Subject: Tray delivery robot for public restaurants

Dear design office,

We buy jointly for university and hospital restaurants, which cannot find enough serving staff. Our next framework tender is for 2,000 restaurant tray delivery robots a year. They carry dishes to the tables and bring the empties back.

Each robot needs three open trays. Each tray bears 10 kg and takes a half gastronorm tray (325 × 265 mm), with 250 mm clear above the lower two. Our narrowest aisles are 650 mm, and we want 60 mm of air on each side. Where there is 700 mm it must turn on the spot. It may be 1,300 mm tall, so that staff see over it, and weigh 60 kg, since two caretakers lift it.

It drives at 1.2 m/s on tiles that are often wet, over 5 mm floor strips and up 5 degree ramps. From full speed on the level it stops within 0.6 m dry and 0.7 m wet. If its front touches an ankle, it must react below 20 N. A 100 N push at the screen where staff choose the table, from any side, should not tip it. Spilt soup must not reach the electrics, and staff need a stop button within reach.

It runs 12 hours on a 25.6 V battery and recharges within 4. Our docks have an infrared beacon and two sprung contacts, one above the other, 128 and 148 mm above the floor; the robot may arrive 40 mm off centre. House technicians must be able to change the battery with hand tools, with the robot standing.

The tender is decided on price, and our ceiling is 6,000 euros a robot, fixed for four years. You build light machines in metal and plastic. This contract alone must repay your tooling, and assembly is by hand at benches.

Kind regards,
Joint Purchasing, Public Restaurants

## Design

**Thirty kilos of dishes on wet tile**

1. **Load cases.** I budget 51.5 kg empty, so 81.5 kg or 800 N laden. A 5 degree ramp pulls with 800 × sin 5° = 70 N. Braking at 1.5 m/s² takes 81.5 × 1.5 = 122 N and stops the robot in 1.2² / 3 = 0.48 m. The hardest case is the 100 N push, because the screen's middle is 1,077 mm up.

**Turning between chairs**

2. **Two driven wheels at mid-length, four castors near the corners.** The farthest point from the turning centre is the head's lower corner, at about 310 mm, so the robot turns in a 620 mm circle. With the driven axle 150 mm further back, the head's front edge alone would sweep 2 × (297 + 150) = 894 mm.

3. **Hub motors, without gears.** The wheel carrier's inner face is 114.5 mm from the middle and the battery's side 65 mm. A geared motor 100 mm long would end inside the battery. The 140 mm wheel needs 164 rpm for 1.2 m/s; 150 W at 5 N m gives 286 rpm. Each motor gives 5 N m rated and 10 N m peak. Each wheel needs:
   - ramp, with 2 % rolling resistance: 86 N × 0.07 / 2 = 3.0 N m
   - braking down the ramp at 0.6 m/s²: 119 N × 0.07 / 2 = 4.2 N m
   - starting with the front castors against a 5 mm strip: about 236 N × tan 33.6° = 157 N, or 5.5 N m

   The tyre's middle lies between the wheel's two bearings. If a shove puts all 800 N on one wheel, the C45 axle sees 800 × 40.5 = 32 N m at the carrier's face, about 94 MPa.

**Keeping the tyres pressed down**

4. **A rocking carrier on each side joins the driven wheel and the front castor.** Its pin is 64 mm ahead of the axle and 65 mm behind the trailing castor's contact, so the two share the frame's load about equally.
   - Six wheels fixed to one frame lose: a 5 mm strip under the front castors would lift the tyres 5 × 166 / 295 = 2.8 mm.
   - Driven wheels on preloaded springs lose: the tyres would keep their empty load, an estimated 212 N, and laden braking would need a friction of 122 / 212 = 0.58.
   - With the rocker, the dishes add 294 × 166/230 × 65/129 = 107 N, which makes 319 N and a friction of 0.38.

   Rubber stops allow 3.6 degrees one way and 6.2 the other. A strip needs 5 / 129, or 2.2 degrees, and up to 0.6 more as the frame pitches.

**A tall robot that people lean on**

5. **A low, heavy frame of 6.35 mm mild steel plates.** The frame's steel is about 24 kg. In aluminium it would be 16 kg lighter, and the side push that tips the robot would fall from 84 to about 58 N. Steel also suits the price and can be welded. The battery stands on the bottom plate.

6. **Two columns with the trays screwed between them.** A single column would carry 294 N × 0.194 m = 57 N m at its foot all the time. Two share the load, and the front one also carries the head and its cables. They are 6063 extrusions, with screw ports and a 6 mm wall for the tray threads, so after sawing they need only holes, threads and paint.

7. **One tray piece, used three times.** It is 3.04 mm aluminium 5052 with two flanges. With 10 kg in the middle it sags about 2 mm; at 1.9 mm thick it would be about 8. The top tray is the same piece turned over, which saves a second blank and bending set-up.

**Touching ankles and seeing chairs**

8. **A sliding bumper with 8 mm of travel.** Two springs of 0.56 N/mm, set at about 6 N each, give 14 N at the 2 mm where the switches open; the switches' own springs add a little. Rubber takes over from 3.3 mm, and at 8 mm the wall lies on the bottom plate's edge.

9. **One lidar in a slot all round, under the deck.** In the nose it would be blind astern and need a second unit. Four 20 mm spacers carry the rack through the slot. The cable chimney stands in line with a rear one, so it adds no separate blind direction.

**Soup above, electronics below**

10. **Two roofs.** The deck cover is open only at the columns, which have silicone seals. Under it the slot liner overhangs the shells on a foam gasket squeezed from 2 to 1.3 mm, and every way through its roof has a raised rim.

11. **Power and stop.** 25.6 V × 20 Ah = 512 Wh, or 43 W over 12 hours. Computers, screen, lidar, cameras and food light take about 31 W, which leaves 12 W for driving, the control electronics and losses. Two brass bars at the rear meet the dock. The stop button has two break contacts: one drops the drive relays, the other turns off the transistors behind them.

**Making 2,000 a year**
- Frame: laser-cut plates, bent parts and sawn posts. All but the top and deck plates, which are screwed on, are welded in a jig. The pivot lugs are reamed in line after welding, which sets the wheels square.
- Shells: injection-moulded ABS, PC-ABS and PC, with draft on the walls and screw bosses moulded in.
- Hubs and covers: gravity die-cast A356, turned at the bearing seats.
- Carriers: milled aluminium bar. Axles and pins: turned and ground.
- Tyres, seals and grommets: moulded rubber and silicone.
- Bought: stators and magnet rings, bearings, castors, battery, computers, lidar, cameras, sonars, screen, switches.

**Cables**
- Head cables run inside the front column, the food light's in the rear one.
- Motor leads leave through the hollow axles and loop to a clip on the frame, which leaves the carriers free to rock.

**Assembly and service**
1. Weld, ream and coat the frame.
2. Build each motor on its carrier at the bench, lower it between the lugs and push the pin in from inboard.
3. Fit wheel wells, castors, bumper switches, battery, boards and cameras. Mate the board plugs from above, then close the frame with the top plate and lidar.
4. Build the rack on the bench. The trays set the columns' spacing before the feet are screwed to the deck plate through 7.5 mm holes.
5. Screw the rack down; fit skirt, bumper, neck, head and rear cover.
6. To change the battery, take off and unplug the rear cover (four screws), remove the rear chock (two), unplug the pack and draw it out by its strap.

**Check against the brief**
- Three trays, 10 kg each, half gastronorm: met. Each has 380 × 376 mm of flat sheet for 325 × 265. Even if only a strip as wide as the rear column, 92 mm, carried the 10 kg, it would see 98 × 388 / 4 / 142 = 67 MPa, against a yield of about 160. Least clear height is 271 mm, under the food light.
- Aisle: met, 470 mm wide, 90 mm of air on each side. Turning: met, 620 mm. Both are to be checked again with the wider stance.
- Height: met, 1,160 mm. Mass: met, 51.5 kg, or up to 60 kg with the ballast.
- 1.2 m/s: met. Ramp: met for torque, missed for standing still on it without power, which takes wheel brakes. The friction needed is about 86 / 319 = 0.27, so on wet tile it is to be tested.
- 5 mm strip: to be tested. Starting against it laden needs a friction of about 0.45, so on wet tile it needs a run-up, whose speed I have yet to work out, or larger front castors.
- Stopping: to be tested. I expect 0.48 m dry and, at a friction of 0.3, 0.61 m wet, both without reaction time. The limits leave only 0.10 and 0.07 s for that, so the delay of sensors and drives must be worked out before release.
- Touch below 20 N: to be tested in front, missed astern. Only speeds up to about 0.2 m/s are absorbed within the stroke; above that the sensors must stop the robot. There is no bumper astern. It needs a switched one there too, clear of the charging bars and carried by the rear cover with its screws left free, so that the battery still comes out; its travel, springs and switches have still to be worked out. To leave room for reaction time and ballast, the drives keep to 0.15 m/s in reverse and wherever the sensors find someone in the robot's path within the stopping distance.
- 100 N push: missed. Empty, 505 × 180 / 1,077 = 84 N is about the most it can bear sideways, and the wheels on the pusher's side lift earlier, at an estimated 57 to 66 N. Backward, with the wheels held, I estimate 47 to 60 N; forward, some 26 N already rocks it on to the carriers' stops. At this mass, bearing 100 N sideways would take a track of at least 427 mm and a robot about 537 mm wide, against the 530 that the aisle allows. Ballast low in the frame, up to 60 kg in all, and wheels and castors set further out must put every tipping line at least 100 × 1,077 / 589 = 183 mm from the centre of mass, in a robot at most 530 mm wide that still turns within 700 mm; the carriers' rocking, the tyres' load and the drive have to be reckoned again.
- Spills: to be tested. Stop button: met, 968 mm up.
- 12 hours: to be tested, and missed if it drives laden all day: rolling at full speed takes 16 × 1.2 = 19 W, against the 12 W left. The buyer has yet to say what share of the day it drives, and the battery must be sized for that; above 7 × 4 = 28 Ah it also needs more than the present 7 A of charging current. Recharge: 20 Ah / 7 A = 2.9 hours, or 25 / 7 = 3.6 with the battery that the wheel brakes need, to be tested. The electronics must sleep meanwhile: their 1.2 A would make it 25 / 5.8 = 4.3.
- Dock: met, bars at 128 and 148 mm, 100 mm long, which leaves 10 mm when it arrives 40 mm off centre, with a beacon receiver above them. Battery change: met.
- Price: not costed. Parts, assembly and the tooling that this contract must repay are to be reckoned against the 6,000 euros, fixed for four years, before release. The single tray piece, the extruded columns, the steel frame, and carriers and wheel wells that fit either side serve it.

Other trade-offs: there is no holding brake, so it parks on level floors only. For the ramps each driven wheel needs a spring-applied brake of at least 883 × sin 5° × 0.07 / 2 = 2.7 N m, at 90 kg laden. Held open at an estimated 5 W each, the two need a battery of at least (43 + 10) × 12 / 25.6 = 25 Ah, whose added weight counts as ballast. Where the brakes fit, in the hubs or on the carriers, has still to be worked out, as has the larger battery's fit in a housing 132 × 112 mm inside. Laden, the rear castors lift at an estimated 1.8 m/s² of braking on the level, close above the 1.5 used, and sooner down a ramp. There a tilt sensor on the control board, with a gyroscope so that braking on the level does not pass for a ramp, must hold the braking to 1.5 − 9.81 × sin 5° = 0.6 m/s². Wet tile may leave only (0.3 × 319 − 70) / 81.5 = 0.3 m/s², so the robot slows to 0.6 m/s before each way down, which is marked on its map, and there it stops in 0.6² / (2 × 0.3) = 0.6 m. A bump under one side only can lift a rear castor; the push that the robot then bears is to be reckoned with the wider stance. The lidar is blind behind the four spacers and the cable chimney. A front spacer's shadow is 1,000 × 20 / 129 = 155 mm wide at 1 m, enough to hide a leg, so the other sensors' cover of these directions must be settled too.

The model that follows does not yet have the wider stance and ballast, the wheel brakes and their larger battery, the tilt sensor and gyroscope, or the rear bumper. I will not release it until they are in it and tested, together with the limits on speed and braking.

design.py (build123d, millimetres) builds the pieces and their assembly, and ends with product, the parts list, where each made piece names the folder of its shop programs. Its other words: bodies: what moves as one, the first standing still; joins: how the copies of a body hold; joints: a tree, each at 0 in the pose drawn; holds_by: the pair that keeps a setting, or hand, or load; stops: copies that meet at the end of a range; followers: pushed along until they touch; rolls: how it runs on the floor; springs: their two ends; cables: drawn only; order: each copy with the way it comes from, and how far; show: about six seconds of the product at work; along: threaded on before the wire is fixed; bends: pressed aside as the other moves; carries: the load of its use; yearly: how many are made in a year; spec: the ratings, loads, sizes and flows of such a product; drives: what moves each axis; tools: tool points with their payload. Part 1 of 5:

FILE: design.py
"""Three-tray restaurant delivery robot. It faces -y; its wheel axle lies along x."""

import math
from functools import cache

from build123d import *


# Stock sheet and plate
THIN, SHEET, STOUT, TRAY_T, BRIDGE_T, PLATE, FOOT_T = 1.52, 1.9, 2.66, 3.04, 4.76, 6.35, 12.7
PITCH = {2: 0.4, 3: 0.5, 4: 0.7, 6: 1, 10: 1.5, 16: 1.5}  # ISO metric threads
CLEAR = {3: 3.4, 4: 4.5, 6: 6.6, 10: 10.5}  # clearance holes
WIDE = {3: 4, 4: 5}  # those that take up the shrinkage of a large moulding
SUNK = {4: 8.96, 6: 13.44}  # countersinks for ISO 10642
SELF_TAP, PILOT, BOSS_D = 2.9, 2.3, 6.5  # thread-forming screws in the mouldings

# Base: a square with bowed sides and round corners; every shell and plate is an inset of it
BASE_PLAN = (231, 233, 850, 850, 135)  # half width, half length, radius of the sides, of the ends, of the corners
SKIRT_Z, SKIRT_WALL = 35, 3
SKIRT_WAIST, SKIRT_TUCK = 1.8, 5.5  # inset of the barrel at half height and at the top
SKIRT_FLANGE, FLANGE_LEAD = 60, (5, 0.8)  # inset of the top flange's inner edge, and the ramp that leads it under the liner's gasket
COVER_FLANGE, COVER_FLANGE_T = 14, 1.8  # the same inset on the rear cover, and that flange's thickness
SKIRT_SCREWS = [(s * x, y) for x, y in ((100, -182), (175, -125), (172, 108)) for s in (-1, 1)]  # up through the top plate
SKIRT_DOWELS, SKIRT_DOWEL, INSERT = [(s * 78, -178) for s in (-1, 1)], (6, 8), (4, 3)  # the flange's notches stop on two dowels; its threaded inserts
SEAM_Y, SEAM_LEAN, SEAM_LAP, SEAM_GAP = 120, 0.6, 5, 0.3
RECESS_Y, RECESS_Z, RECESS_TILT = -216, 189.5, 35  # crease between the depth camera's floor and back wall
RECESS_FACET = ((87, -224, 205), (68, -216, 205), (50, -229, 170))
WINDOW, WINDOW_DOWN = (74, 15), 11.5
LENS_Z, LENS_D = 138, 16
PORT_D, PORT_Z, PORT_X, SIDE_PORT_Y, PORT_SUNK = 12.5, 178.5, 92, -119, 4.5
PORT_L, PORT_LEAD, PORT_TAB, REAR_PORT_X = 13, 8, (19, 3.2, 33), 96  # depth of each infrared sensor's seat, its lead's hole, the side ones' tab, and the rear ones' place
SONAR_X, SONAR_Z, SONAR_FACE, SONAR_PITCH, SONAR_D = 107, 111, (46, 22), 23.5, 16
SONAR_GRIP, SONAR_SUNK, SONAR_DRAFT = 0.15, 2, (8.5, 1)  # by which each sonar's sleeve is squeezed and its transducers stand back; the sleeve's taper
SONAR_DEEP, SONAR_BOARD, SONAR_LEAD, SEAT_WALL = 14, (41, 18), (20, 9), 1.8  # each sonar bottoms in a pocket: its depth, the board, the plug's hole and the wall
PANEL, PANEL_Y, PANEL_Z, PANEL_WALL = (124, 84), 234, 122, 2.5  # flat panel of the rear cover
BAR, BAR_ZS, BAR_SCREW_X = (100, 10), (128, 148), 35  # charging bars
BAR_POST, BAR_POST_HOLE = 8, 7  # each bar's brass terminal post, and its way through the panel
SWITCH_AT, SOCKET_AT = (-25, 100), (25, 100)  # x and z on the rear panel
SOCKET_CUP, SOCKET_SUNK = 27, 8  # the charge socket stays behind the bars
SPEAKER_X, SPEAKER_Y, SPEAKER_Z, SPEAKER_PITCH = 118, 208, 140, 33

# Bumper
BUMPER_PLAN = (235, 241, 850, 850, 138)
BUMPER_Z, BUMPER_CREASE, BUMPER_TOP, BUMPER_R = 37, 48, 71.5, 9
BUMPER_WALL, BUMPER_FLANGE, BUMPER_FLANGE_T, BUMPER_TUCK = 3.6, 16, 3, 2.4
BUMPER_END, BUMPER_END_R = (-46, -21), 16  # y of its slanted end at the top and at the foot
BUMPER_TRAVEL = 8  # the switches open after 2, rubber takes it from 3.3, and at 8 the wall lies on the bottom plate's edge, flush with the skirt
GUIDES = [(s * x, y) for x, y in ((82, -208), (199, -124)) for s in (-1, 1)]
GUIDE_D, GUIDE_NECK, GUIDE_SPARE, GUIDE_WASHER = 12, 7, 1, (4.3, 16, 1.2)  # the slots are longer than the travel, so no blow reaches the necks
GUIDE_PLAYS = (0.6, 0.6, 4, 4)  # across each slot: a touch on a flank slews the bumper about the front pair, and works that corner's switch
GUIDE_Z, GUIDE_CUP = 63.5, (21, 26)  # underside and room of the cups that ride on the guides; their screws pass under the skirt
SPRING_X, SPRING_Z, SPRING_D, SPRING_WIRE, SPRING_FREE, SPRING_COILS = 47.5, 57.5, 11, 0.9, 42, 10
BUMP_STOP, BUMP_STUD, BUMP_X = (20, 30), 18, 11.5  # diameter and length of the two rubber stops, their stud and their place
TRIP_CASE, TRIP_PITCH, TRIP_PLUNGER, TRIP_STROKE = (16, 18, 8), 11, (4, 10.5), 10  # bumper switches
TRIP_X, CORNER_TRIP_X, CORNER_RIB = 30, 205, (30, 2.4)  # the front pair bears on the wall, the corner pair on ribs
ANGLE_W, ANGLE_FRONT, ANGLE_BACK, ANGLE_H, ANGLE_SCREW = 132, -225, -201, 26, (58, -215)  # bumper bracket

# Frame
FLOOR_Z, FLOOR_INSET, NOSE_W = 36, 10, 430  # the bottom plate's nose is the bumper's last stop
SETTING = 3  # the travel in the slots of the battery chocks
BED = FLOOR_Z + PLATE
POST, POST_L, POST_HOLE_ZS = 16, 153, (66, 168)
FRONT_POST, MID_POST, REAR_POST = (58, -184), (100, -34), (76, 203)
POSTS = [(s * x, y) for x, y in (FRONT_POST, MID_POST, REAR_POST) for s in (-1, 1)]
TOP_Z = BED + POST_L
TOP_FACE = TOP_Z + PLATE
TOP_INSET, TOP_HALF_W, TOP_FRONT = 15, 201, -195
SKIRT_TOP = TOP_FACE + SKIRT_WALL
BRIDGE_W, BRIDGE_BACK, BRIDGE_FRONT, BRIDGE_R = 160, -80, FRONT_POST[1] + POST / 2, 5
BRACKET_X, BRACKET_W, BRACKET_FRONT = 109, 74, 77  # middle, width and foot of each rear castor's bracket
WHEEL_SLOT = (151, 73)  # from x, and half length; open to the side
OPENING_R = 62  # round each castor

# Lidar slot and deck
LINER_WALL, LINER_INSET, BAND_INSET, BAND_LEAN = 2.5, 5, 30.5, 3
GASKET, GASKET_T, GASKET_GROOVE = (6.5, 11.5), 2, 0.8  # insets of the foam under the liner's ledge; skirt and rear cover squeeze it by 35 %
BRIM_Z, ROOF_Z = SKIRT_TOP + 0.5, 229  # undersides of the liner's ledge, clear of the skirt's flange, and of its roof
LINER_SCREWS, LINER_CUP = [(s * x, y) for x, y in ((140, -140), (178, -20), (140, 140)) for s in (-1, 1)], 9.5  # up into the deck plate
LIDAR_Y, LIDAR_D, LIDAR_H, LIDAR_PITCH = -66, 60, 33, 34  # near the middle, so that its beam meets the band within 35 degrees of square all round
BLISTER = (70, 3)  # room over the lidar in the liner's roof
MOUNT, MOUNT_PITCH = (96, 64), (80, 44)  # lidar mount
RISER_AT, RISER_D, RISER_HOLE = (76, 113), 26, 34  # the liner's chimney passes the rack's plugs; it stands in line with a rear spacer, so the lidar sees astern
SPACER_D, SPACER_L, SPACER_EDGE, SPACER_TAP = 20, 34, 0.5, 12
SPACERS, KEY_HOLE = [(s * x, y) for x, y in ((127, -42), (88, 144)) for s in (-1, 1)], 14  # and the driver's way to the front two through bottom plate and wheel carrier
DECK_PLATE_Z, DECK_PLATE_INSET = TOP_FACE + SPACER_L, 8
DECK_FACE = DECK_PLATE_Z + PLATE
DECK_Z, DECK_CREASE, DECK_TOP, DECK_INSET, DECK_WALL, DECK_R = 229.5, 235, 259, 4, 3, 7
DECK_BOSSES, DECK_RIB_X = [(s * 120, y) for y in (-130, 100) for s in (-1, 1)], 100  # blind: the cover is screwed from below
COLUMN_GAP, COLUMN_SEAL = 0.8, (-0.1, 0.9)  # between column and deck cover; the inside and outside of the seal in it
FOOT_W, FOOT_YS, FOOT_SLOT = 136, (-13, 28), (24, 23)  # from the column's tray face; the cable slot's width and end
FOOT_HOLES, FOOT_HOLE_D = [(s * 58, y) for y in (-5, 17) for s in (-1, 1)], 7.5  # oversize in the deck plate, which goes on after the trays have set the columns
TOP_WINDOWS = [((100, 108), (0, 122)), ((110, 64), (0, 8))]  # over the boards: size and centre
DECK_WINDOWS = [((80, 84), (s * 124, 38)) for s in (-1, 1)]

# Columns and trays
COLUMN_Y = 194  # the faces that the trays are screwed to
COLUMN_Z, COLUMN_WALL, COLUMN_PAD = DECK_FACE + FOOT_T, 2.5, 6
FRONT_COLUMN, FRONT_TOP = (95, 30, 11, 19), 878  # width, depth, corner radius toward the trays and away from them
REAR_COLUMN, REAR_TOP, CAP_T = (92, 27, 4, 13), 876, 2.5
PORTS = [(s * x, y) for x, y in ((21, 19), (37, 8.8)) for s in (-1, 1)]  # screw ports, from the tray face
PORT_TAP = 18
TRAY_W, TRAY_R, TRAY_FLANGE, TRAY_FLANGE_H = 380, 48, 234, 15
TRAY_ZS, TOP_TRAY_Z = (DECK_TOP, 570), 876  # undersides of the lower two, face of the top one
TRAY_SCREW_XS, TRAY_SCREW_H, TRAY_END_HOLE, TRAY_END_HOLE_X = (-26, 0, 26), 10.6, 3, 111
TRAY_HOLES = [(s * x, t * y) for x, y in ((177, 34), (76, 148)) for s in (-1, 1) for t in (-1, 1)]
LIGHT, LIGHT_Z, LIGHT_SCREW_X, LIGHT_LEAD = (52, 20, 16), 852, 20, 13  # food light: width, depth, height; its screws and the hole that passes its plug

# Neck: z, half width, y of the front, of the parting and of the back, width of the front and of the rear corners
NECK = [(878, 47.5, -224, -205, -194, 19, 11), (893, 47.5, -224, -205, -194, 19, 11), (908, 47.5, -224, -205, -194, 19, 11),
        (923, 48.5, -225, -205.5, -194, 20, 12), (938, 50, -227.5, -207, -194, 22, 14), (953, 53, -232, -210, -194.5, 26, 18),
        (968, 58.5, -239, -215, -195, 31, 23), (983, 68, -252, -223, -196, 37, 31), (998, 78, -270, -234, -198, 44, 42),
        (1013, 84, -289, -245, -201, 50, 52), (1028, 86, -305, -255, -205, 52, 57), (1043, 84, -315, -262, -211, 52, 58),
        (1058, 78, -320, -266, -220, 50, 56), (1073, 68, -322, -268, -234, 46, 50)]
NECK_WALL, NECK_GAP = 2.5, 0.15
NECK_LAP, NECK_RIM = 2, 1.5  # the rear half's tongue in the front one, and the room between their rims and the head
COLLAR_H, COLLAR_PLAY, COLLAR_WALL = 4, 0.5, (2.4, 1.2)  # the head's collar laps over those rims; its wall at the root and at the edge
EYE_Z, EYE_CONE, EYE_BLEND, EYE_Y, EYE_D = 926, (40, 20), 14, -233, 14  # fisheye camera: foot and top of its cone, and the blend into the neck
EYE_BOSS_X, EYE_BOARD_Y = 19, -217
STOP_Z, STOP_Y, STOP_SEAT, STOP_HOLE = 967.5, -233, 18.6, 16.2
NECK_SCREWS = [(s * 23, z) for z in (900, 947) for s in (-1, 1)]
FLARE_SCREWS, FLARE_SEAT = [(s * 54, 985) for s in (-1, 1)], -232  # two more close the halves under the head; the y where their bosses meet
STAY_W, STAY_R, STAY_TONGUE, STAY_KNEE_Z, STAY_PAD = 60, 7, 60, 985, 52  # head bracket, whose tongue stands in the front column
STAY_BACK, TONGUE_SCREWS = -COLUMN_Y - COLUMN_PAD, [(s * 13, 866) for s in (-1, 1)]  # x and z, behind the top tray's flange
CLIP_W, CLIP_T, NECK_CLIP, NECK_CLIP_Z, POST_CLIP = 10, 1.2, 8, 886, 7  # P-clips: band, and the bundles that they hold

# Head, in its own frame: x across, y up the glass, z out of the glass
HEAD_Y, HEAD_Z, HEAD_LEAN = -258.5, 1077, 25
HEAD_PLAN = (121, 91.5, 450, 2500, 48)
HEAD_T, HEAD_SEAM, HEAD_WALL, HEAD_BACK_R = 24, 14, 2.5, 8
GLASS_RIM, GLASS_INSET, GLASS_T, LCD = 2.5, 3.7, 2, (184, 114, 4)
TAPE_T, LCD_WINDOW = 0.8, (LCD[0] + 2, LCD[1] + 2, 2)  # the glass's foam bed, and the opening in it and in the ledge
MIC_XS, MIC_Y, MIC_WAY = (-49.5, -16.5, 16.5, 49.5), 76, 3
CHIN_SLOT, CHIN_SLOT_Z = (80, 5.5), -8.3
HEAD_SCREWS = [(s * 102, t * 52) for s in (-1, 1) for t in (-1, 1)]
STAY_SCREWS, STAY_HOLE = [(s * 20, y) for y in (-46, -22) for s in (-1, 1)], 5.5  # oversize, so that the head settles on the neck before it is tightened
HEAD_CABLE_AT, HEAD_CABLE_D = (46, -42), 18
ANDROID, ANDROID_Y, ANDROID_PITCH, ANDROID_Z = (110, 62), 34, (102, 54), -15
ANTENNA, ANTENNA_X = (14, 80, 0.3), 103  # stuck in the head shell, out beside the display's steel back
HEAD_PLATE = ((35, -62), (46, -28), 66)  # half width and y of its foot and of its shoulder, y of its top
HEAD = Location((0, HEAD_Y, HEAD_Z), (90 - HEAD_LEAN, 0, 0))
HEAD_BACK = Plane(HEAD).offset(-HEAD_T)

# Running gear; points are (y, z)
WHEEL_D, WHEEL_W, WHEEL_X = 140, 42, 180
AXLE = (0, WHEEL_D / 2)
CASTOR_D, CASTOR_W, CASTOR_WHEEL_W, CASTOR_H, CASTOR_TRAIL = 60, 54, 18.5, 70, 22
# The rear castors are fixed to the frame. On each side the drive wheel and the front castor share a rocking carrier, so all six stay down and the tyres' load grows with the payload
ARM_X, ARM, ARM_YS, ARM_STEP = SPACERS[1][0], (25, 32), (-164, 42), (-92, 3)  # wheel carrier: its bar, its ends, and y and radius of the step over the castor
FRONT_CASTOR, REAR_CASTOR = (ARM_X, -151), (130, 144)  # x and y of the swivels
PIVOT, PIVOT_BUSH, PIVOT_PLAY = (-64, AXLE[1]), (12, 14, 7, 20), 0.3  # bore, seat, length and flange of its bushes, and the play beside each
PIVOT_LUG, PIN_D, PIN_GROOVE, PIN_TAP = (36, 14), 11.96, (11, 6), 8  # foot and radius of each lug; the pin, the groove for its set screw and its puller thread
STOP_POST, STOP_POST_Y, STOP_POST_WAY, STOP_POST_TAP = (12, 60), 28, 19, 16  # it stands free in the carrier's tail
STOP_SLEEVE, STOP_WASHER = (28, 5), (6.4, 30, 1.5)  # the rubber stops under and over the tail, and the washer that backs the upper one
WHEEL_ROOM = 10  # for the wheel's rise
WELL_X, WELL_R, WELL_WALL, WELL_LIP, WELL_SCREW = (148, 210), 78, 2, 7, (186, 86)  # its arch stands round the wheel at its highest

# Hub motor, along its own z from the carrier's outer face
MOTOR_X = ARM_X + ARM[0] / 2
TYRE_Z = WHEEL_X - MOTOR_X
AXLE_END, AXLE_THREAD, AXLE_FLATS, AXLE_BORE = -42, 16, 12, 8.8  # M16 x 1.5
LINING, LINING_Z, GROMMET_WALL = (7, 9), (AXLE_END - 3, 26.5), 1  # silicone between the leads and the axle
INNER_BEARING, INNER_BEARING_Z = (20, 42, 12), 15.5  # 6004 with rubber seals
OUTER_BEARING, OUTER_BEARING_Z = (15, 32, 9), 52  # 6002 with rubber seals
COLLAR_D, STATOR_SEAT, STATOR_SEAT_Z, LEAD_WINDOW = 26, 22, (41, 51), (8, 28.5, 40)
HUB_D, HUB_BORE, HUB_Z, HUB_FLOOR, HUB_WALL = 124, 110, 20, 59, 3.5
SHIM = (15, 21, 1)  # DIN 988, made up to leave under 0.1 of end play: the small bearing holds the wheel inward and the large one outward
SHAFT_SEAL, SHAFT_SEAL_Z, SEAL_BOSS = (20, 35, 7), 7.5, 43  # DIN 3760
O_RING, O_RING_GROOVE = (107, 1.5), (107.7, 2, 21.3)  # on the cover's spigot: the groove's root, width and start
COVER_T, COVER_BOSS, COVER_SCREW_R, COVER_SCREWS = 3.5, 50, 58.5, 6
STACK_Z, STATOR_D, AIR_GAP, SLOTS, MAGNETS = (30.5, 54.5), 99, 0.5, 18, 20
MAGNET_T, MAGNET_GAP = 1.8, 4  # behind the magnets the ring is steel
ENCODER_RING, READER_Z = (56, 3), 29

# Battery and electronics
BATTERY, BATTERY_Y = (130, 230, 110), 67
STRAP, STRAP_Z = (84, 28, 16, 2), 40  # the battery's handle: span, reach, width and thickness
PAD, PAD_R, PAD_FITTED, PAD_Z = (50, 20, 3), 5, 2, 17  # foam on the rear chock
HOUSING_W, HOUSING_H, HOUSING_FLANGE, HOUSING_FLANGE_YS = 132, 112, 19, (-48, 70)  # inside
HOUSING_SCREWS = [(s * 79, y) for y in (-32, 62) for s in (-1, 1)]
CHOCK, CHOCK_SCREW = (60, 26, 30), (20, 18)  # battery stop: width, foot, height
CARRIER, CARRIER_Y, CARRIER_POST = (334, 94), -127, 20
CARRIER_SCREWS = [(s * 58, y) for y in (-160, -100) for s in (-1, 1)]
CARRIER_Z = CASTOR_H + BRIDGE_T + CARRIER_POST
COMPUTER, COMPUTER_PITCH = (100, 88, 20), (80, 70)
BOARD_T, BOARD_R, BOARD_MARGIN, STANDOFF = 1.6, 3, 4.5, (4.2, 8)
POWER_BOARD, POWER_Y = (120, 120), 120
CONTROL_BOARD, CONTROL_Y = (120, 80), 6
DRIVE_BOARD, DRIVE_X = (100, 90), 115
HOUSING_BOARD_Z, CARRIER_BOARD_Z = BED + HOUSING_H + STANDOFF[1], CARRIER_Z + STANDOFF[1]
DEPTH_CAMERA, DEPTH_CAMERA_BACK, DEPTH_SCREW_X = (84, 18, 20), 25, 30  # its back lies so far behind the window's face
FISHEYE_Y, TONGUE_W, TONGUE_ZS = -210, 90, (124, 192)  # camera bracket
POWER_PLUGS = {"battery": (30, 46.5), "cover": (-38, 47), "right drive": (-50, -46), "left drive": (50, -46),
               "computer": (-28, -53), "head": (-13, -53), "stop": (5, -53), "control": (26, -53)}  # on each board; the first two lie flat and open astern
CONTROL_PLUGS = {"power": (36, 33), "light": (4, 33), "host": (-26, 33), "battery": (-41, 33), "rear": (0, -33), **{f"{side} {name}": (s * x, y) for s, side in ((-1, "right"), (1, "left"))
                 for name, x, y in (("drive", 53, 19), ("skirt", 53, 0), ("bumper", 20, -33))}}
COVER_PLUG_PITCH = 4.2
DRIVE_PLUGS = {"power": (-24, 37), "motor": (17, 35), "encoder": (12, -38), "can": (-8, -38)}
LOOM_H, LOOM_PITCH, LOOM_SOCKET_L, LOOM_PLUG_L = 9, 3, 16, 9  # in-line plugs for the leads of the skirt and the rear cover
SKIRT_LOOM, SKIRT_WAYS, COVER_LOOM, COVER_WAYS = (158, 130), 6, (116, 160), 8  # their sockets' mouths, under the top plate and in reach from behind
RACK_LOOM_X, RACK_WAYS = 165, {"Head": (12, 36), "Light": (2, 66), "Stop": (4, 90)}  # the rack's in-line plugs, in reach from the left side: ways and y of each
SADDLE, SADDLE_X, SADDLE_Y = (12, 15), 212, 60  # base and height of the clips that hold the skirt's leads outside the top plate's edge

LOW, HIGH = (Align.CENTER, Align.CENTER, Align.MIN), (Align.CENTER, Align.CENTER, Align.MAX)
SIDES, HANDS = (-1, 1), ("right", "left")


# ---------------------------------------------------------------- shapes that several pieces use

def tan(degrees):
    return math.tan(math.radians(degrees))


def plan_centres(half_w, half_l, side_r, end_r, corner_r):
    """Centres of the side, corner and end arcs of a bowed square, in its first quadrant."""
    side, end = Vector(half_w - side_r, 0), Vector(0, half_l - end_r)
    a, b, span = side_r - corner_r, end_r - corner_r, (end - side).length
    along, way = (a * a - b * b + span * span) / (2 * span), (end - side).normalized()
    return side, side + way * along + Vector(-way.Y, way.X) * math.sqrt(a * a - along * along), end


def plan(sizes, inset=0.0, z=0.0):
    """A bowed square of eight arcs, as a face at height z."""
    half_w, half_l, _, _, corner_r = sizes
    side, corner, end = plan_centres(*sizes)
    a, b = (corner - side).normalized(), (corner - end).normalized()
    p, m, q = (corner + way * (corner_r - inset) for way in (a, (a + b).normalized(), b))
    arcs = [((s * p.X, -p.Y, z), (s * (half_w - inset), 0, z), (s * p.X, p.Y, z)) for s in SIDES]
    arcs += [((-q.X, s * q.Y, z), (0, s * (half_l - inset), z), (q.X, s * q.Y, z)) for s in SIDES]
    arcs += [[(s * v.X, t * v.Y, z) for v in (p, m, q)] for s in SIDES for t in SIDES]
    face = Face(Wire([Edge.make_three_point_arc(*arc) for arc in arcs]))
    return face if face.normal_at().Z > 0 else -face


def swept(sizes, *edges):
    """A solid whose side is a rising chain of edges in x and z, swept round a bowed square."""
    side, corner, end = plan_centres(*sizes)
    a, b = (math.degrees(math.atan2(corner.Y - centre.Y, corner.X - centre.X)) for centre in (side, end))
    faces = [plan(sizes, sizes[0] - at.X, at.Z) for at in (edges[0] @ 0, edges[-1] @ 1)]
    for edge in edges:
        edge = edge.rotate(Axis(side, UP), -a)
        for centre, angle in ((side, 2 * a), (corner, b - a), (end, 180 - 2 * b), ((-corner.X, corner.Y), b - a)):
            faces += [Face.revolve(edge, angle, Axis(centre, UP)).rotate(Axis.Z, turn) for turn in (0, 180)]
            edge = edge.rotate(Axis(centre, UP), angle)
    return Solid(Shell(faces))


def tapered(sizes, *steps, top_r=0):
    """A solid through bowed squares, each step (inset, z); its top edge may be rounded."""
    *corners, top = [Vector(sizes[0] - inset, 0, z) for inset, z in steps]
    corners.append(top + (corners[-1] - top).normalized() * top_r)
    blend = [Edge.make_bezier(corners[-1], top, top - (top_r, 0, 0), weights=[1, math.sqrt(0.5), 1])] if top_r else []
    return swept(sizes, *(Edge.make_line(p, q) for p, q in zip(corners, corners[1:])), *blend)


def outline(*corners):
    """A face through corners (x, y) or (x, y, radius)."""
    with BuildSketch() as shape:
        with BuildLine():
            Polyline(*[c[:2] for c in corners], close=True)
        make_face()
        for x, y, radius in (c for c in corners if len(c) == 3):
            fillet(shape.vertices().sort_by_distance((x, y, 0))[0], radius)
    face = shape.face()
    return face if face.normal_at().Z > 0 else -face


def turned(*corners):
    """A solid of revolution about z through corners (r, z) or (r, z, radius)."""
    return Solid.revolve(Plane.XZ * outline(*corners), 360, Axis.Z)


def rod(d, start, end, end_d=None):
    """A cylinder, or a cone, between two points."""
    way = Vector(end) - Vector(start)
    place = Plane(Vector(start), z_dir=way)
    return Solid.make_cone(d / 2, end_d / 2, way.length, place) if end_d else Solid.make_cylinder(d / 2, way.length, place)


def drilled_depth(d, depth):
    return depth + 3 * PITCH[d]


def tapped(d, depth, at, along):
    """A blind thread with its drilled run-out."""
    core, deep = (d - PITCH[d]) / 2, drilled_depth(d, depth)
    return Plane(at, z_dir=along) * turned((0, 0), (d / 2, 0), (d / 2, depth), (core, depth), (core, deep), (0, deep + core / tan(59)))


def countersink(d, at, out, deep):
    """The seat of an ISO 10642 screw, and its clearance hole."""
    return facing(at, out) * turned((0, 0), (SUNK[d] / 2, 0), (CLEAR[d] / 2, (CLEAR[d] - SUNK[d]) / 2), (CLEAR[d] / 2, -deep), (0, -deep))


def rib(length, thick, high, at, turn=0):
    """A drafted rib whose root is centred on at; a negative height hangs it down."""
    with BuildPart() as part:
        with BuildSketch(Plane.XY.offset(at[2])):
            with Locations(at[:2]):
                Rectangle(length, thick, rotation=turn)
        extrude(amount=high, taper=0.6)
    return part.part


def clip_reach(d):
    """From the bundle in a P-clip to its screw."""
    return d / 2 + 8


def grid(pitch, centre=(0, 0)):
    return [(centre[0] + s * pitch[0] / 2, centre[1] + t * pitch[1] / 2) for s in SIDES for t in SIDES]


def board_holes(size, centre=(0, 0)):
    return grid([v - 2 * BOARD_MARGIN for v in size], centre)


def bent(points, thick, radius):
    """The section of a bent strip: points run along one face's sharp corners, and the metal lies to their left."""
    points = [Vector(p) for p in points]
    ways = [(b - a).normalized() for a, b in zip(points, points[1:])]
    near, far = [], []
    for k, p in enumerate(points):
        a, b = ways[max(k - 1, 0)], ways[min(k, len(ways) - 1)]
        q = p + Vector(-a.Y - b.Y, a.X + b.X) * (thick / (1 + a.dot(b)))
        radii = [(), ()] if k in (0, len(ways)) else [(radius + thick,), (radius,)][::1 if a.cross(b).Z > 0 else -1]
        near.append((p.X, p.Y, *radii[0]))
        far.append((q.X, q.Y, *radii[1]))
    return outline(*near, *far[::-1])


def belt(*rounds):
    """A face whose edge runs anticlockwise round circles (x, y, r); a negative r is a hollow, and 0 a corner."""
    runs = []
    for (x0, y0, r0), (x1, y1, r1) in zip(rounds, rounds[1:] + rounds[:1]):
        a, b = Vector(x0, y0), Vector(x1, y1)
        out = (b - a).normalized().rotate(Axis.Z, -math.degrees(math.acos((r0 - r1) / (b - a).length)))
        runs.append((a + out * r0, b + out * r1))
    arcs = [Edge.make_tangent_arc(q, q - p, r) for (p, q), (r, _) in zip(runs, runs[1:] + runs[:1]) if (r - q).length > 1e-6]
    return Face(Wire([Edge.make_line(p, q) for p, q in runs] + arcs))


def facing(at, out):
    """A place whose z points along out."""
    return Location(Plane(at, z_dir=out))


UP, DOWN, AHEAD, ASTERN = (0, 0, 1), (0, 0, -1), (0, -1, 0), (0, 1, 0)


# ---------------------------------------------------------------- base shells

def skirt_inset(z):
    """How far the barrel stands in from the plan at height z."""
    f = (z - SKIRT_Z) / (SKIRT_TOP - SKIRT_Z)
    return f * (4 * SKIRT_WAIST - SKIRT_TUCK + f * (2 * SKIRT_TUCK - 4 * SKIRT_WAIST))


def skirt_face(z, x=None, y=None):
    """The plane that touches the front of the skirt at x, or its left front corner at y; its z points out."""
    _, corner, end = plan_centres(*BASE_PLAN)
    centre, radius = (end, BASE_PLAN[3]) if y is None and abs(x) < corner.X * BASE_PLAN[3] / (BASE_PLAN[3] - BASE_PLAN[4]) else (corner, BASE_PLAN[4])
    radius -= skirt_inset(z)
    if y is None:
        across = abs(x) - centre.X
        out = Vector(math.copysign(across, x), -math.sqrt(radius ** 2 - across ** 2))
        at = Vector(x, out.Y - centre.Y, z)
    else:
        out = Vector(math.sqrt(radius ** 2 - (y + centre.Y) ** 2), y + centre.Y)
        at = Vector(centre.X + out.X, y, z)
    return Plane(at, x_dir=(-out.Y, out.X, 0), z_dir=out)


@cache
def barrel(inset, low, high):
    """The skirt's solid, inset by a wall, between two heights."""
    return swept(BASE_PLAN, Edge.make_spline([(BASE_PLAN[0] - inset - skirt_inset(z), 0, z) for z in (low, (low + high) / 2, high)]))


RECESS_FLOOR = Plane((0, RECESS_Y, RECESS_Z), x_dir=(1, 0, 0), z_dir=(0, -1, tan(RECESS_TILT)))
WINDOW_FACE = RECESS_FLOOR.shift_origin(RECESS_FLOOR.origin - RECESS_FLOOR.y_dir * WINDOW_DOWN)
WINDOW_DEEP = SKIRT_WALL / -WINDOW_FACE.z_dir.Y
SONAR_FACES = [skirt_face(SONAR_Z, x=s * SONAR_X) for s in SIDES]
LENS_FACE = skirt_face(LENS_Z, x=0)
PORT_FACES = [Plane(skirt_face(PORT_Z, x=s * PORT_X).origin, z_dir=(0, -1, 0)) for s in SIDES]
PORT_FACES += [Plane((s * skirt_face(PORT_Z, y=SIDE_PORT_Y).origin.X, SIDE_PORT_Y, PORT_Z), z_dir=(s, 0, 0)) for s in SIDES]
*REAR_PORT_FACES, BEACON_FACE = [Plane((x, -skirt_face(PORT_Z, x=x).origin.Y, PORT_Z), z_dir=ASTERN) for x in (-REAR_PORT_X, REAR_PORT_X, 0)]


@cache
def recess(wall):
    """The faceted scoop of the depth camera, grown by a wall."""
    with BuildPart() as scoop:
        with Locations((0, RECESS_Y, RECESS_Z)):
            Box(400, 70, 90)
        split(bisect_by=RECESS_FLOOR.offset(-wall))
        split(bisect_by=Plane(RECESS_FLOOR.origin, z_dir=(0, -1, tan(2))).offset(-wall))
        for s in SIDES:
            a, b, c = (Vector(s * x, y, z) for x, y, z in RECESS_FACET)
            normal = (b - a).cross(c - a)
            split(bisect_by=Plane(a, z_dir=normal if normal.Z > 0 else -normal).offset(-wall))
    return scoop.part


@cache
def behind_bumper(gap):
    """What lies under the bumper's top and ahead of its slanted ends, grown by its travel."""
    top, (y_top, y_foot) = BUMPER_TOP + 0.1 + 0.5 * bool(gap), BUMPER_END
    slope = (y_foot - y_top) / (BUMPER_TOP - BUMPER_Z)
    side = outline((-400, top), (-400, -20), (y_foot + gap + slope * (BUMPER_Z + 20), -20), (y_top + gap, top, BUMPER_END_R))
    return Solid.extrude(Plane.YZ.offset(-400) * side, (800, 0, 0))


def seam(shift):
    return Plane((0, SEAM_Y + shift, SKIRT_Z), z_dir=(0, 1, tan(SEAM_LEAN)))


def drawn_slot(face, size, deep, reach):
    """A slot in a slanted face that is drawn straight ahead, with draft."""
    with BuildPart() as slot:
        for out in (-deep, reach):
            with BuildSketch(Plane(face.origin + Vector(AHEAD) * out, x_dir=face.x_dir, z_dir=face.z_dir)):
                SlotOverall(*(v + 2 * out * tan(1.5) for v in size))
        loft(ruled=True)
    return slot.part


def drafted_slot(face, size, deep, reach):
    """A slot square to a sonar's face; its ends taper enough to be drawn straight ahead."""
    with BuildPart() as slot:
        for out in (-deep, reach):
            with BuildSketch(face.offset(out)):
                SlotOverall(*(v + 2 * out * tan(draft) for v, draft in zip(size, SONAR_DRAFT)))
        loft(ruled=True)
    return slot.part


def port_seat(face, reach):
    """The bore for an infrared sensor, the shoulder that sets its depth, and its lead's hole."""
    bore, way, end = PORT_D / 2, PORT_LEAD / 2, -PORT_L - SEAT_WALL - 0.5
    return face * turned((0, end), (way, end), (way + 0.05, -PORT_L), (bore, -PORT_L), (bore + (PORT_L + reach) * tan(0.6), reach), (0, reach))


def port_cup(face):
    return rod(PORT_D + 2 * SEAT_WALL, face.origin - face.z_dir * (PORT_L + SEAT_WALL), face.origin, PORT_D + 2 * SEAT_WALL + 0.6)


def skirt_holes(reach):
    """The sensor openings in the front skirt: four ports, two sonar pockets, the lens and the window."""
    holes = [port_seat(f, reach) for f in PORT_FACES]
    holes += [drafted_slot(f, [v - 2 * SONAR_GRIP for v in SONAR_FACE], SONAR_DEEP, reach) + drafted_slot(f, SONAR_LEAD, SONAR_DEEP + SEAT_WALL, 0) for f in SONAR_FACES]
    return holes + [rod(LENS_D, LENS_FACE.origin - LENS_FACE.z_dir * 4, LENS_FACE.origin + LENS_FACE.z_dir * reach), drawn_slot(WINDOW_FACE, WINDOW, WINDOW_DEEP + 0.5, reach)]


@cache
def skirt_room():
    """The inside of the skirt, less the front sensors' cups and the braced tab that hangs behind each side one."""
    wide, thick, long = PORT_TAB
    with BuildPart() as room:
        add(barrel(SKIRT_WALL, SKIRT_Z - 2, TOP_FACE))
        add(recess(SKIRT_WALL), mode=Mode.SUBTRACT)
        add([drafted_slot(f, [v + 2 * (SEAT_WALL - SONAR_GRIP) for v in SONAR_FACE], SONAR_DEEP + SEAT_WALL, 0) for f in SONAR_FACES], mode=Mode.SUBTRACT)
        add([port_cup(f) for f in PORT_FACES[:2]], mode=Mode.SUBTRACT)
        for face in PORT_FACES[2:]:
            root = Vector(face.origin.X, face.origin.Y, TOP_FACE + 0.5)
            add(rib(wide, thick, -long, tuple(root - face.z_dir * (PORT_L + 0.3)), 90), mode=Mode.SUBTRACT)
            add(rib(PORT_L, SEAT_WALL, 1 - long / 2, tuple(root - face.z_dir * PORT_L / 2)), mode=Mode.SUBTRACT)
    return room.part


@cache
def make_front_skirt():
    with BuildPart() as rebate:  # the rear cover laps over a tongue
        add(barrel(-2, SKIRT_Z - 3, SKIRT_TOP + 3))
        add(barrel(SKIRT_WALL / 2 + 0.1, SKIRT_Z - 4, SKIRT_TOP + 4), mode=Mode.SUBTRACT)
        split(bisect_by=seam(0))
    with BuildPart() as skirt:
        add(barrel(0, SKIRT_Z, SKIRT_TOP))
        add([skirt_room(), recess(0), behind_bumper(BUMPER_TRAVEL + 0.5), rebate.part], mode=Mode.SUBTRACT)
        run, fall = FLANGE_LEAD
        add(tapered(BASE_PLAN, (SKIRT_FLANGE + 0.1, TOP_FACE - 1), (SKIRT_FLANGE, SKIRT_TOP - fall), (SKIRT_FLANGE - 2 * run, SKIRT_TOP + fall)), mode=Mode.SUBTRACT)
        split(bisect_by=Plane((0, SEAM_Y - (SKIRT_TOP - SKIRT_Z) * tan(SEAM_LEAN) + 0.5, SKIRT_TOP), z_dir=(0, fall, run)), keep=Keep.BOTTOM)
        split(bisect_by=seam(SEAM_LAP), keep=Keep.BOTTOM)
        add(skirt_holes(12), mode=Mode.SUBTRACT)
        with BuildSketch(Plane.XY.offset(TOP_FACE)):
            with Locations(*SKIRT_SCREWS):
                Circle(INSERT[0] / 2)
            for x, y in SKIRT_DOWELS:
                add(belt((x, y, SKIRT_DOWEL[0] / 2 + 0.05), (x + 8, y + 14, 0), (x - 8, y + 14, 0)))
        extrude(amount=SKIRT_WALL, mode=Mode.SUBTRACT)
    return skirt.part


def rear_panel(wall):
    with BuildPart() as panel:
        with BuildSketch(Plane.XZ.offset(wall - PANEL_Y)):
            with Locations((0, PANEL_Z)):
                RectangleRounded(PANEL[0] - 2 * wall, PANEL[1] - 2 * wall, 12 - wall)
        extrude(amount=12 + wall, taper=-10)
    return panel.part


REAR_SCREWS = [(s * REAR_POST[0], z) for s in SIDES for z in POST_HOLE_ZS]
REAR_SEAT = REAR_POST[1] + POST / 2
SOCKET_Y = PANEL_Y - SOCKET_SUNK
SPEAKER_SCREWS = [p for s in SIDES for p in grid((SPEAKER_PITCH,) * 2, (s * SPEAKER_X, SPEAKER_Z))]


@cache
def rear_cover_room():
    """The inside of the rear cover, less its top flange, the cups for its screws, sensors and socket, and the bosses for the speakers."""
    under, fall = SKIRT_TOP - COVER_FLANGE_T, FLANGE_LEAD[1]
    with BuildPart() as room:
        add(barrel(SKIRT_WALL, SKIRT_Z - 2, SKIRT_TOP + fall))
        add(tapered(BASE_PLAN, (0, SKIRT_Z - 3), (1, under - 1.5), (COVER_FLANGE, under), (COVER_FLANGE + 0.05, SKIRT_TOP - fall),
                    (GASKET[1], SKIRT_TOP - 0.2), (SKIRT_TUCK, SKIRT_TOP + 0.1)), mode=Mode.INTERSECT)
        add([port_cup(f) for f in (*REAR_PORT_FACES, BEACON_FACE)], mode=Mode.SUBTRACT)
        add(rear_panel(PANEL_WALL))
        add([rod(14, (x, REAR_SEAT, z), (x, 240, z), 15.5) for x, z in REAR_SCREWS], mode=Mode.SUBTRACT)
        add(rod(SOCKET_CUP + 4.5, (SOCKET_AT[0], SOCKET_Y - PANEL_WALL, SOCKET_AT[1]), (SOCKET_AT[0], 240, SOCKET_AT[1]), SOCKET_CUP + 5.3), mode=Mode.SUBTRACT)
        add([rod(BOSS_D - 0.5, (x, SPEAKER_Y, z), (x, 230, z), BOSS_D) for x, z in SPEAKER_SCREWS], mode=Mode.SUBTRACT)
        add([rod(PILOT, (x, SPEAKER_Y - 1, z), (x, SPEAKER_Y + 6.5, z)) for x, z in SPEAKER_SCREWS])
    return room.part


@cache
def rear_cover_openings():
    cuts = [rod(9.5, (x, REAR_SEAT + PANEL_WALL, z), (x, 240, z), 11) for x, z in REAR_SCREWS]
    cuts += [rod(CLEAR[4], (x, REAR_SEAT - 0.5, z), (x, REAR_SEAT + 4, z)) for x, z in REAR_SCREWS]
    cuts.append(facing((SOCKET_AT[0], SOCKET_Y, SOCKET_AT[1]), ASTERN) * turned((0, -3), (8.1, -3), (8.1, 0), (SOCKET_CUP / 2, 0), (SOCKET_CUP / 2 + 0.3, SOCKET_SUNK + 2), (0, SOCKET_SUNK + 2)))
    holes = [(20, SWITCH_AT), *((CLEAR[3], (s * BAR_SCREW_X, z)) for s in SIDES for z in BAR_ZS), *((BAR_POST_HOLE, (0, z)) for z in BAR_ZS)]
    cuts += [port_seat(f, 2) for f in (*REAR_PORT_FACES, BEACON_FACE)]
    cuts += [rod(d, (x, PANEL_Y - PANEL_WALL - 0.5, z), (x, PANEL_Y + 2, z)) for d, (x, z) in holes]
    for s in SIDES:  # speaker slots
        for step, long in ((-12, 18), (-6, 28), (0, 32), (6, 28), (12, 18)):
            with BuildPart() as slot:
                with BuildSketch(Plane.XZ.offset(-SPEAKER_Y)):
                    with Locations((s * SPEAKER_X, SPEAKER_Z + step)):
                        SlotOverall(long, 2.4)
                extrude(amount=-22, taper=-1)
            cuts.append(slot.part)
    return cuts


@cache
def make_rear_cover():
    with BuildPart() as rebate:
        add(barrel(SKIRT_WALL / 2 - 0.1, SKIRT_Z - 4, SKIRT_TOP + 4))
        split(bisect_by=seam(SEAM_LAP + SEAM_GAP), keep=Keep.BOTTOM)
    with BuildPart() as cover:
        add(barrel(0, SKIRT_Z, SKIRT_TOP))
        split(bisect_by=seam(SEAM_GAP))
        add(rear_panel(0))
        add(rear_cover_room(), mode=Mode.SUBTRACT)
        add(rebate.part, mode=Mode.SUBTRACT)
        add(rear_cover_openings(), mode=Mode.SUBTRACT)
    return cover.part


BUMPER_UNDER = BUMPER_TOP - BUMPER_FLANGE_T


def bumper_wall_y(x, z):
    """The inside of the bumper's front wall."""
    radius = BUMPER_PLAN[3] - BUMPER_WALL - (z - BUMPER_Z) * tan(1)
    return BUMPER_PLAN[3] - BUMPER_PLAN[1] - math.sqrt(radius ** 2 - x ** 2)


CUP_CENTRES = [(x, y - (BUMPER_TRAVEL + GUIDE_SPARE) / 2) for x, y in GUIDES]
CUP_OUTSIDE = [v + 2 * BUMPER_FLANGE_T for v in GUIDE_CUP]
CORNER_RIB_Y, TRIP_REACH = CUP_CENTRES[-1][1] + (GUIDE_CUP[1] + BUMPER_FLANGE_T) / 2, TRIP_CASE[1] / 2 + TRIP_PLUNGER[1]
TRIP_ATS = [(s * x, round(y + TRIP_REACH, 1)) for x, y in ((TRIP_X, bumper_wall_y(TRIP_X, SPRING_Z)), (CORNER_TRIP_X, CORNER_RIB_Y + CORNER_RIB[1] / 2 - 0.1)) for s in SIDES]


@cache
def bumper_room():
    """The inside of the bumper, less the ribs that seat its springs and work its corner switches."""
    with BuildPart() as room:
        add(tapered(BUMPER_PLAN, (BUMPER_WALL - tan(1), BUMPER_Z - 1), (BUMPER_WALL + (BUMPER_UNDER - 4 - BUMPER_Z) * tan(1), BUMPER_UNDER - 4),
                    (BUMPER_WALL + 2, BUMPER_UNDER - 1.5), (BUMPER_WALL + 4.5, BUMPER_UNDER)))
        for s in SIDES:
            add(rib(*CORNER_RIB, -26, (s * (CORNER_TRIP_X + CORNER_RIB[0] / 2 - 6), CORNER_RIB_Y, BUMPER_UNDER + 1)), mode=Mode.SUBTRACT)
            for t in SIDES:
                add(rib(14, 2.2, -18, (s * SPRING_X + t * (SPRING_D / 2 + 1.5), bumper_wall_y(SPRING_X, SPRING_Z), BUMPER_UNDER + 1), 90), mode=Mode.SUBTRACT)
    return room.part


@cache
def guide_pockets():
    with BuildPart() as pockets:
        with BuildSketch(Plane.XY.offset(GUIDE_Z + BUMPER_FLANGE_T)):
            with Locations(*CUP_CENTRES):
                RectangleRounded(*GUIDE_CUP, 5)
        extrude(amount=BUMPER_TOP - GUIDE_Z, taper=-1.5)
    return pockets.solids()


@cache
def make_bumper():
    with BuildPart() as bumper:
        add(tapered(BUMPER_PLAN, (BUMPER_TUCK, BUMPER_Z), (0, BUMPER_CREASE), ((BUMPER_TOP - BUMPER_CREASE) * tan(2), BUMPER_TOP), top_r=BUMPER_R))
        add(bumper_room(), mode=Mode.SUBTRACT)
        with BuildSketch(Plane.XY.offset(BUMPER_UNDER - 1)):
            add(plan(BUMPER_PLAN, BUMPER_FLANGE))
            with Locations(*CUP_CENTRES):
                RectangleRounded(*CUP_OUTSIDE, 5 + BUMPER_FLANGE_T, mode=Mode.SUBTRACT)
        extrude(amount=BUMPER_FLANGE_T + 2, mode=Mode.SUBTRACT)
        with BuildSketch(Plane.XY.offset(BUMPER_UNDER)):  # cups that slide on the guides
            with Locations(*CUP_CENTRES):
                RectangleRounded(*CUP_OUTSIDE, 5 + BUMPER_FLANGE_T)
        extrude(amount=GUIDE_Z - BUMPER_UNDER, taper=1.5)
        add(guide_pockets(), mode=Mode.SUBTRACT)
        with BuildSketch(Plane.XY.offset(GUIDE_Z)):
            for centre, play in zip(CUP_CENTRES, GUIDE_PLAYS):
                with Locations(centre):
                    RectangleRounded(GUIDE_NECK + play, GUIDE_NECK + BUMPER_TRAVEL + GUIDE_SPARE, GUIDE_NECK / 2 - 0.2)
        extrude(amount=BUMPER_FLANGE_T, mode=Mode.SUBTRACT)
        add(behind_bumper(0), mode=Mode.INTERSECT)
    return bumper.part


ROOF_TOP, RISER_ZS = ROOF_Z + LINER_WALL, (TOP_Z - 1, DECK_FACE + 3)
SPRUE_D, GATE_PAD = 6, (8, 1.5)
GATE_TOP = ROOF_TOP + GATE_PAD[1]


@cache
def liner_crown(wall):
    """The band, the roof and its blister; with a wall, the room under them. Both faces of the band lean alike: the lidar's beam goes straight on, and what they mirror passes under its optics."""
    steps = [(BAND_INSET + wall + (z - BRIM_Z) * tan(BAND_LEAN), z) for z in (BRIM_Z - bool(wall), ROOF_TOP - wall)]
    d, top = BLISTER[0] + LINER_WALL - wall, ROOF_TOP - wall + BLISTER[1]
    return tapered(BASE_PLAN, *steps, top_r=2 - 0.55 * wall) + rod(d, (0, LIDAR_Y, top), (0, LIDAR_Y, top - 4), d + 14)


def gasket_strip(spare):
    """The gasket's face, which runs round the ledge and behind the camera's recess."""
    outer, inner = (plan(BASE_PLAN, inset, BRIM_Z) - recess(inset - LINER_INSET + 0.5) for inset in (GASKET[0] - spare, GASKET[1] + spare))
    return Pos(0, 0, -BRIM_Z) * Face(outer.face().outer_wire(), [inner.face().outer_wire()])


@cache
def make_liner_gasket():
    with BuildPart() as gasket:
        extrude(gasket_strip(0), GASKET_T, dir=UP)
    return gasket.part


@cache
def liner_ways():
    """The insides of the screws' cups, of the lips round the spacers and of the chimney."""
    cup, (low, high) = LINER_CUP / 2, RISER_ZS
    ways = [Pos(x, y, DECK_PLATE_Z) * turned((0, 0), (WIDE[4] / 2, 0), (WIDE[4] / 2, -LINER_WALL), (cup, -LINER_WALL), (cup + 0.1, ROOF_Z - 1 - DECK_PLATE_Z), (0, ROOF_Z - 1 - DECK_PLATE_Z))
            for x, y in LINER_SCREWS]
    ways += [rod(SPACER_D + 1, (x, y, ROOF_Z - 1), (x, y, DECK_PLATE_Z - 0.5), SPACER_D + 0.8) for x, y in SPACERS]
    return ways + [rod(RISER_D + 1, (*RISER_AT, low), (*RISER_AT, high), RISER_D)]

@cache
def make_slot_liner():
    """The dark ledge, the black band and a closed roof, which sheds spills: the ledge overhangs the shells on a gasket, and every way through it stands on a rim."""
    with BuildPart() as liner:
        add([tapered(BASE_PLAN, (LINER_INSET, BRIM_Z), (LINER_INSET + 0.2, BRIM_Z + LINER_WALL)), liner_crown(0)])
        add([liner_crown(LINER_WALL), recess(0.5)], mode=Mode.SUBTRACT)
        extrude(Pos(0, 0, BRIM_Z) * gasket_strip(0.2), GASKET_GROOVE, dir=UP, mode=Mode.SUBTRACT)
        for places, d, ends in ((LINER_SCREWS, LINER_CUP, [DECK_PLATE_Z]), (SPACERS, SPACER_D, [DECK_PLATE_Z - 0.5]), ([RISER_AT], RISER_D, RISER_ZS)):
            outside = d + 2 * LINER_WALL
            add([rod(outside + 0.3, (x, y, ROOF_Z), (x, y, z), outside + 0.3 - 2 * abs(z - ROOF_Z) * tan(0.6)) for x, y in places for z in ends])
        add(liner_ways(), mode=Mode.SUBTRACT)
        add(rod(GATE_PAD[0], (0, 0, ROOF_TOP), (0, 0, GATE_TOP), GATE_PAD[0] - 0.2))  # the sprue is drilled off a pad
        add(Pos(0, 0, GATE_TOP) * turned((0, 0), (SPRUE_D / 2, 0), (0, -SPRUE_D / 2 / tan(59))), mode=Mode.SUBTRACT)
    return liner.part


def column_section(sizes, inset=0.0):
    """A column's outside, its tray face on y = 0."""
    width, depth, near, far = sizes
    half, near, far = width / 2 - inset, max(near - inset, 1.5) - 0.01, far - inset
    return outline((-half, inset, near), (half, inset, near), (half, depth - inset, far), (-half, depth - inset, far))


FRONT_FOOT, REAR_FOOT = Location((0, -COLUMN_Y, 0), (0, 0, 180)), Location((0, COLUMN_Y, 0))


@cache
def deck_room():
    """The inside of the deck cover, less its ribs and the bosses for its screws."""
    under = DECK_TOP - DECK_WALL
    with BuildPart() as room:
        add(tapered(BASE_PLAN, (DECK_INSET + DECK_WALL - 0.1, DECK_Z - 1), (DECK_INSET + DECK_WALL + 0.4, under - 2.2), (DECK_INSET + DECK_WALL + 2.6, under)))
        add([rod(BOSS_D - 0.4, (x, y, DECK_FACE), (x, y, under + 1), BOSS_D) for x, y in DECK_BOSSES], mode=Mode.SUBTRACT)
        add([rod(PILOT + 0.1, (x, y, DECK_FACE - 1), (x, y, under), PILOT - 0.1) for x, y in DECK_BOSSES])
        for s in SIDES:
            add(rib(300, 1.8, DECK_FACE - under - 1, (s * DECK_RIB_X, 0, under + 1), 90), mode=Mode.SUBTRACT)
            add(rib(100, 1.8, DECK_FACE - under - 1, (s * (DECK_RIB_X + 50), -20, under + 1)), mode=Mode.SUBTRACT)
    return room.part


@cache
def deck_openings():
    """The cover is open only at the two columns."""
    under, cuts = DECK_TOP - DECK_WALL, []
    for place, sizes in ((FRONT_FOOT, FRONT_COLUMN), (REAR_FOOT, REAR_COLUMN)):
        ends = [(place * Pos(0, 0, z) * column_section(sizes, -gap)).outer_wire() for gap, z in ((COLUMN_GAP - 0.1, under - 3), (COLUMN_GAP, DECK_TOP + 1))]
        cuts.append(Solid.make_loft(ends, ruled=True))
    return cuts


@cache
def make_deck_cover():
    with BuildPart() as cover:
        add(tapered(BASE_PLAN, (DECK_INSET + 1.8, DECK_Z), (DECK_INSET, DECK_CREASE), (DECK_INSET + 0.5, DECK_TOP), top_r=DECK_R))
        add(deck_room(), mode=Mode.SUBTRACT)
        add(deck_openings(), mode=Mode.SUBTRACT)
    return cover.part


def column_seal(sizes):
    """A soft ring that stands on the foot block and fills the gap between column and deck cover."""
    with BuildPart() as seal:
        with BuildSketch():
            add(column_section(sizes, -COLUMN_SEAL[1]))
            add(column_section(sizes, -COLUMN_SEAL[0]), mode=Mode.SUBTRACT)
        extrude(amount=DECK_TOP - COLUMN_Z)
    return seal.part


@cache
def make_front_column_seal():
    return column_seal(FRONT_COLUMN)


@cache
def make_rear_column_seal():
    return column_seal(REAR_COLUMN)


# ---------------------------------------------------------------- columns and trays

@cache
def column_profile(sizes):
    """The extrusion: a tube with a thick wall for the tray screws and four open screw ports."""
    core, boss = (6 - PITCH[6]) / 2, 5.5
    with BuildSketch() as void:
        add(column_section(sizes, COLUMN_WALL))
        Rectangle(sizes[0], 2 * COLUMN_PAD, mode=Mode.SUBTRACT)
        for x, y in PORTS:
            with Locations((x, y + 10) if y > sizes[1] / 2 else (x + math.copysign(10, x), y - 10)):
                RectangleRounded(2 * boss + (0 if y > sizes[1] / 2 else 20), 2 * boss + 20, boss - 1, mode=Mode.SUBTRACT)
        (far_x, _), (near_x, near_y) = PORTS[1], PORTS[3]
        roots = [(far_x - boss, sizes[1]), (far_x + boss, sizes[1]), (near_x - boss, COLUMN_PAD), (sizes[0] / 2, near_y + boss)]
        fillet([void.vertices().sort_by_distance((s * x, y, 0))[0] for s in SIDES for x, y in roots], 1)
        for x, y in PORTS:
            with Locations((x, y)):
                Circle(core)
                Rectangle(2.2, boss + 0.5, rotation=180 if y > sizes[1] / 2 else 0, align=(Align.CENTER, Align.MIN))
    with BuildSketch() as section:
        add(column_section(sizes))
        add(void.sketch, mode=Mode.SUBTRACT)
    return section.face()


TRAY_SCREW_ZS = [z + TRAY_SCREW_H for z in TRAY_ZS] + [TOP_TRAY_Z - TRAY_SCREW_H]


def column(sizes, top):
    with BuildPart() as tube:
        extrude(column_profile(sizes), top - COLUMN_Z, dir=(0, 0, 1))
        add([rod(6, (x, y, 0), (x, y, PORT_TAP)) for x, y in PORTS], mode=Mode.SUBTRACT)
        add([rod(4, (x, -1, z - COLUMN_Z), (x, COLUMN_PAD + 0.5, z - COLUMN_Z)) for x in TRAY_SCREW_XS for z in TRAY_SCREW_ZS], mode=Mode.SUBTRACT)
    return tube.part


@cache
def make_front_column():
    with BuildPart() as tube:
        add(column(FRONT_COLUMN, FRONT_TOP))
        add([countersink(4, (x, 0, z - COLUMN_Z), AHEAD, COLUMN_PAD + 0.5) for x, z in TONGUE_SCREWS], mode=Mode.SUBTRACT)
    return tube.part


LIGHT_HOLES = [(-LIGHT_SCREW_X, 3), (0, LIGHT_LEAD), (LIGHT_SCREW_X, 3)]  # x and diameter: two threads and the lead's way


@cache
def make_rear_column():
    with BuildPart() as tube:
        add(column(REAR_COLUMN, REAR_TOP))
        add([rod(d, (x, -1, LIGHT_Z - COLUMN_Z), (x, COLUMN_PAD + 0.5, LIGHT_Z - COLUMN_Z)) for x, d in LIGHT_HOLES], mode=Mode.SUBTRACT)
    return tube.part


@cache
def make_column_cap():
    with BuildPart() as cap:
        extrude(column_section(REAR_COLUMN), CAP_T, dir=(0, 0, 1))
        fillet(cap.edges().group_by(Axis.Z)[-1], 1.5)
        for x, y in PORTS:  # pegs that locate it in the screw ports
            add(Pos(x, y, 0) * turned((1.1, 0), (2.35, 0), (2.2, -6), (1.25, -6)))
    return cap.part


TRAY_SECTION = [(-COLUMN_Y, TRAY_FLANGE_H), (-COLUMN_Y, 0), (COLUMN_Y, 0), (COLUMN_Y, TRAY_FLANGE_H)]
TRAY_FLAT = COLUMN_Y - 2 * TRAY_T  # where the flanges' bends begin


@cache
def make_tray():
    with BuildPart() as tray:
        with BuildSketch(Plane.YZ):
            add(bent(TRAY_SECTION, TRAY_T, TRAY_T))
        extrude(amount=TRAY_FLANGE / 2, both=True)
        fillet(tray.edges().filter_by(Axis.Y).group_by(Axis.Z)[-1], 3)
        with BuildSketch():
            RectangleRounded(TRAY_W, 2 * TRAY_FLAT, TRAY_R)
        extrude(amount=TRAY_T)
        with Locations(*[(x, y, TRAY_T) for x, y in TRAY_HOLES]):
            Hole(2)
        with BuildSketch(Plane.XZ):
            with Locations(*[(x, TRAY_SCREW_H) for x in TRAY_SCREW_XS]):
                Circle(CLEAR[4] / 2)
            with Locations(*[(s * TRAY_END_HOLE_X, TRAY_SCREW_H) for s in SIDES]):
                Circle(TRAY_END_HOLE / 2)
        extrude(amount=COLUMN_Y, both=True, mode=Mode.SUBTRACT)
    return tray.part


# ---------------------------------------------------------------- neck and head

@cache
def neck_body(side, wall=0.0):
    """The front (-1) or rear (1) half of the neck; with a wall, the room in it. The rear half's edges have a tongue, and the front one's a rebate."""
    rows = NECK if side > 0 else NECK[:-2]
    crown, corner = (4, 6) if side > 0 else (2, 5)
    wires = []
    for k, row in enumerate(rows):
        before, after = rows[max(k - 1, 0)], rows[min(k + 1, len(rows) - 1)]
        flare = [math.hypot(1, (after[i] - before[i]) / (after[0] - before[0])) for i in (1, crown)]
        z = row[0] + (bool(wall) * ((k == len(rows) - 1) - (k == 0)))
        half, y, parting, middle = row[1] - wall * flare[0], row[crown] - side * wall * flare[1], row[3], row[1] - (wall or NECK_WALL) * flare[0] / 2
        if side > 0:
            lap = [(half, parting - 1), (half + 0.05, parting - NECK_LAP - 1)] if wall else [(half, parting + NECK_GAP), (middle - 0.1, parting + NECK_GAP), (middle - 0.2, parting - NECK_LAP)]
        else:
            floor = parting - NECK_LAP - 0.3 - (NECK_WALL - wall) / 2
            lap = [(half, floor), (middle, floor), (middle + 0.1, parting + 1)] if wall else [(half, parting - NECK_GAP)]
        rim, flat, weights = lap[0][1], row[1] - row[corner], [1, math.sqrt(0.5), 1]
        corners = [(-x, at, z) for x, at in lap] + [(x, at, z) for x, at in lap[::-1]]
        wires.append(Wire([Edge.make_bezier((half, rim, z), (half - 0.03 * abs(y - rim), y, z), (flat, y, z), weights=weights), Edge.make_bezier(*[(flat * f, y, z) for f in (1, 0.4, -0.4, -1)]),
                           Edge.make_bezier((-flat, y, z), (0.03 * abs(y - rim) - half, y, z), (-half, rim, z), weights=weights), *(Edge.make_line(p, q) for p, q in zip(corners, corners[1:]))]))
    return Solid.make_loft(wires)


STAY_FRONT = STAY_BACK - BRIDGE_T
EYE_FOOT_Y = -222
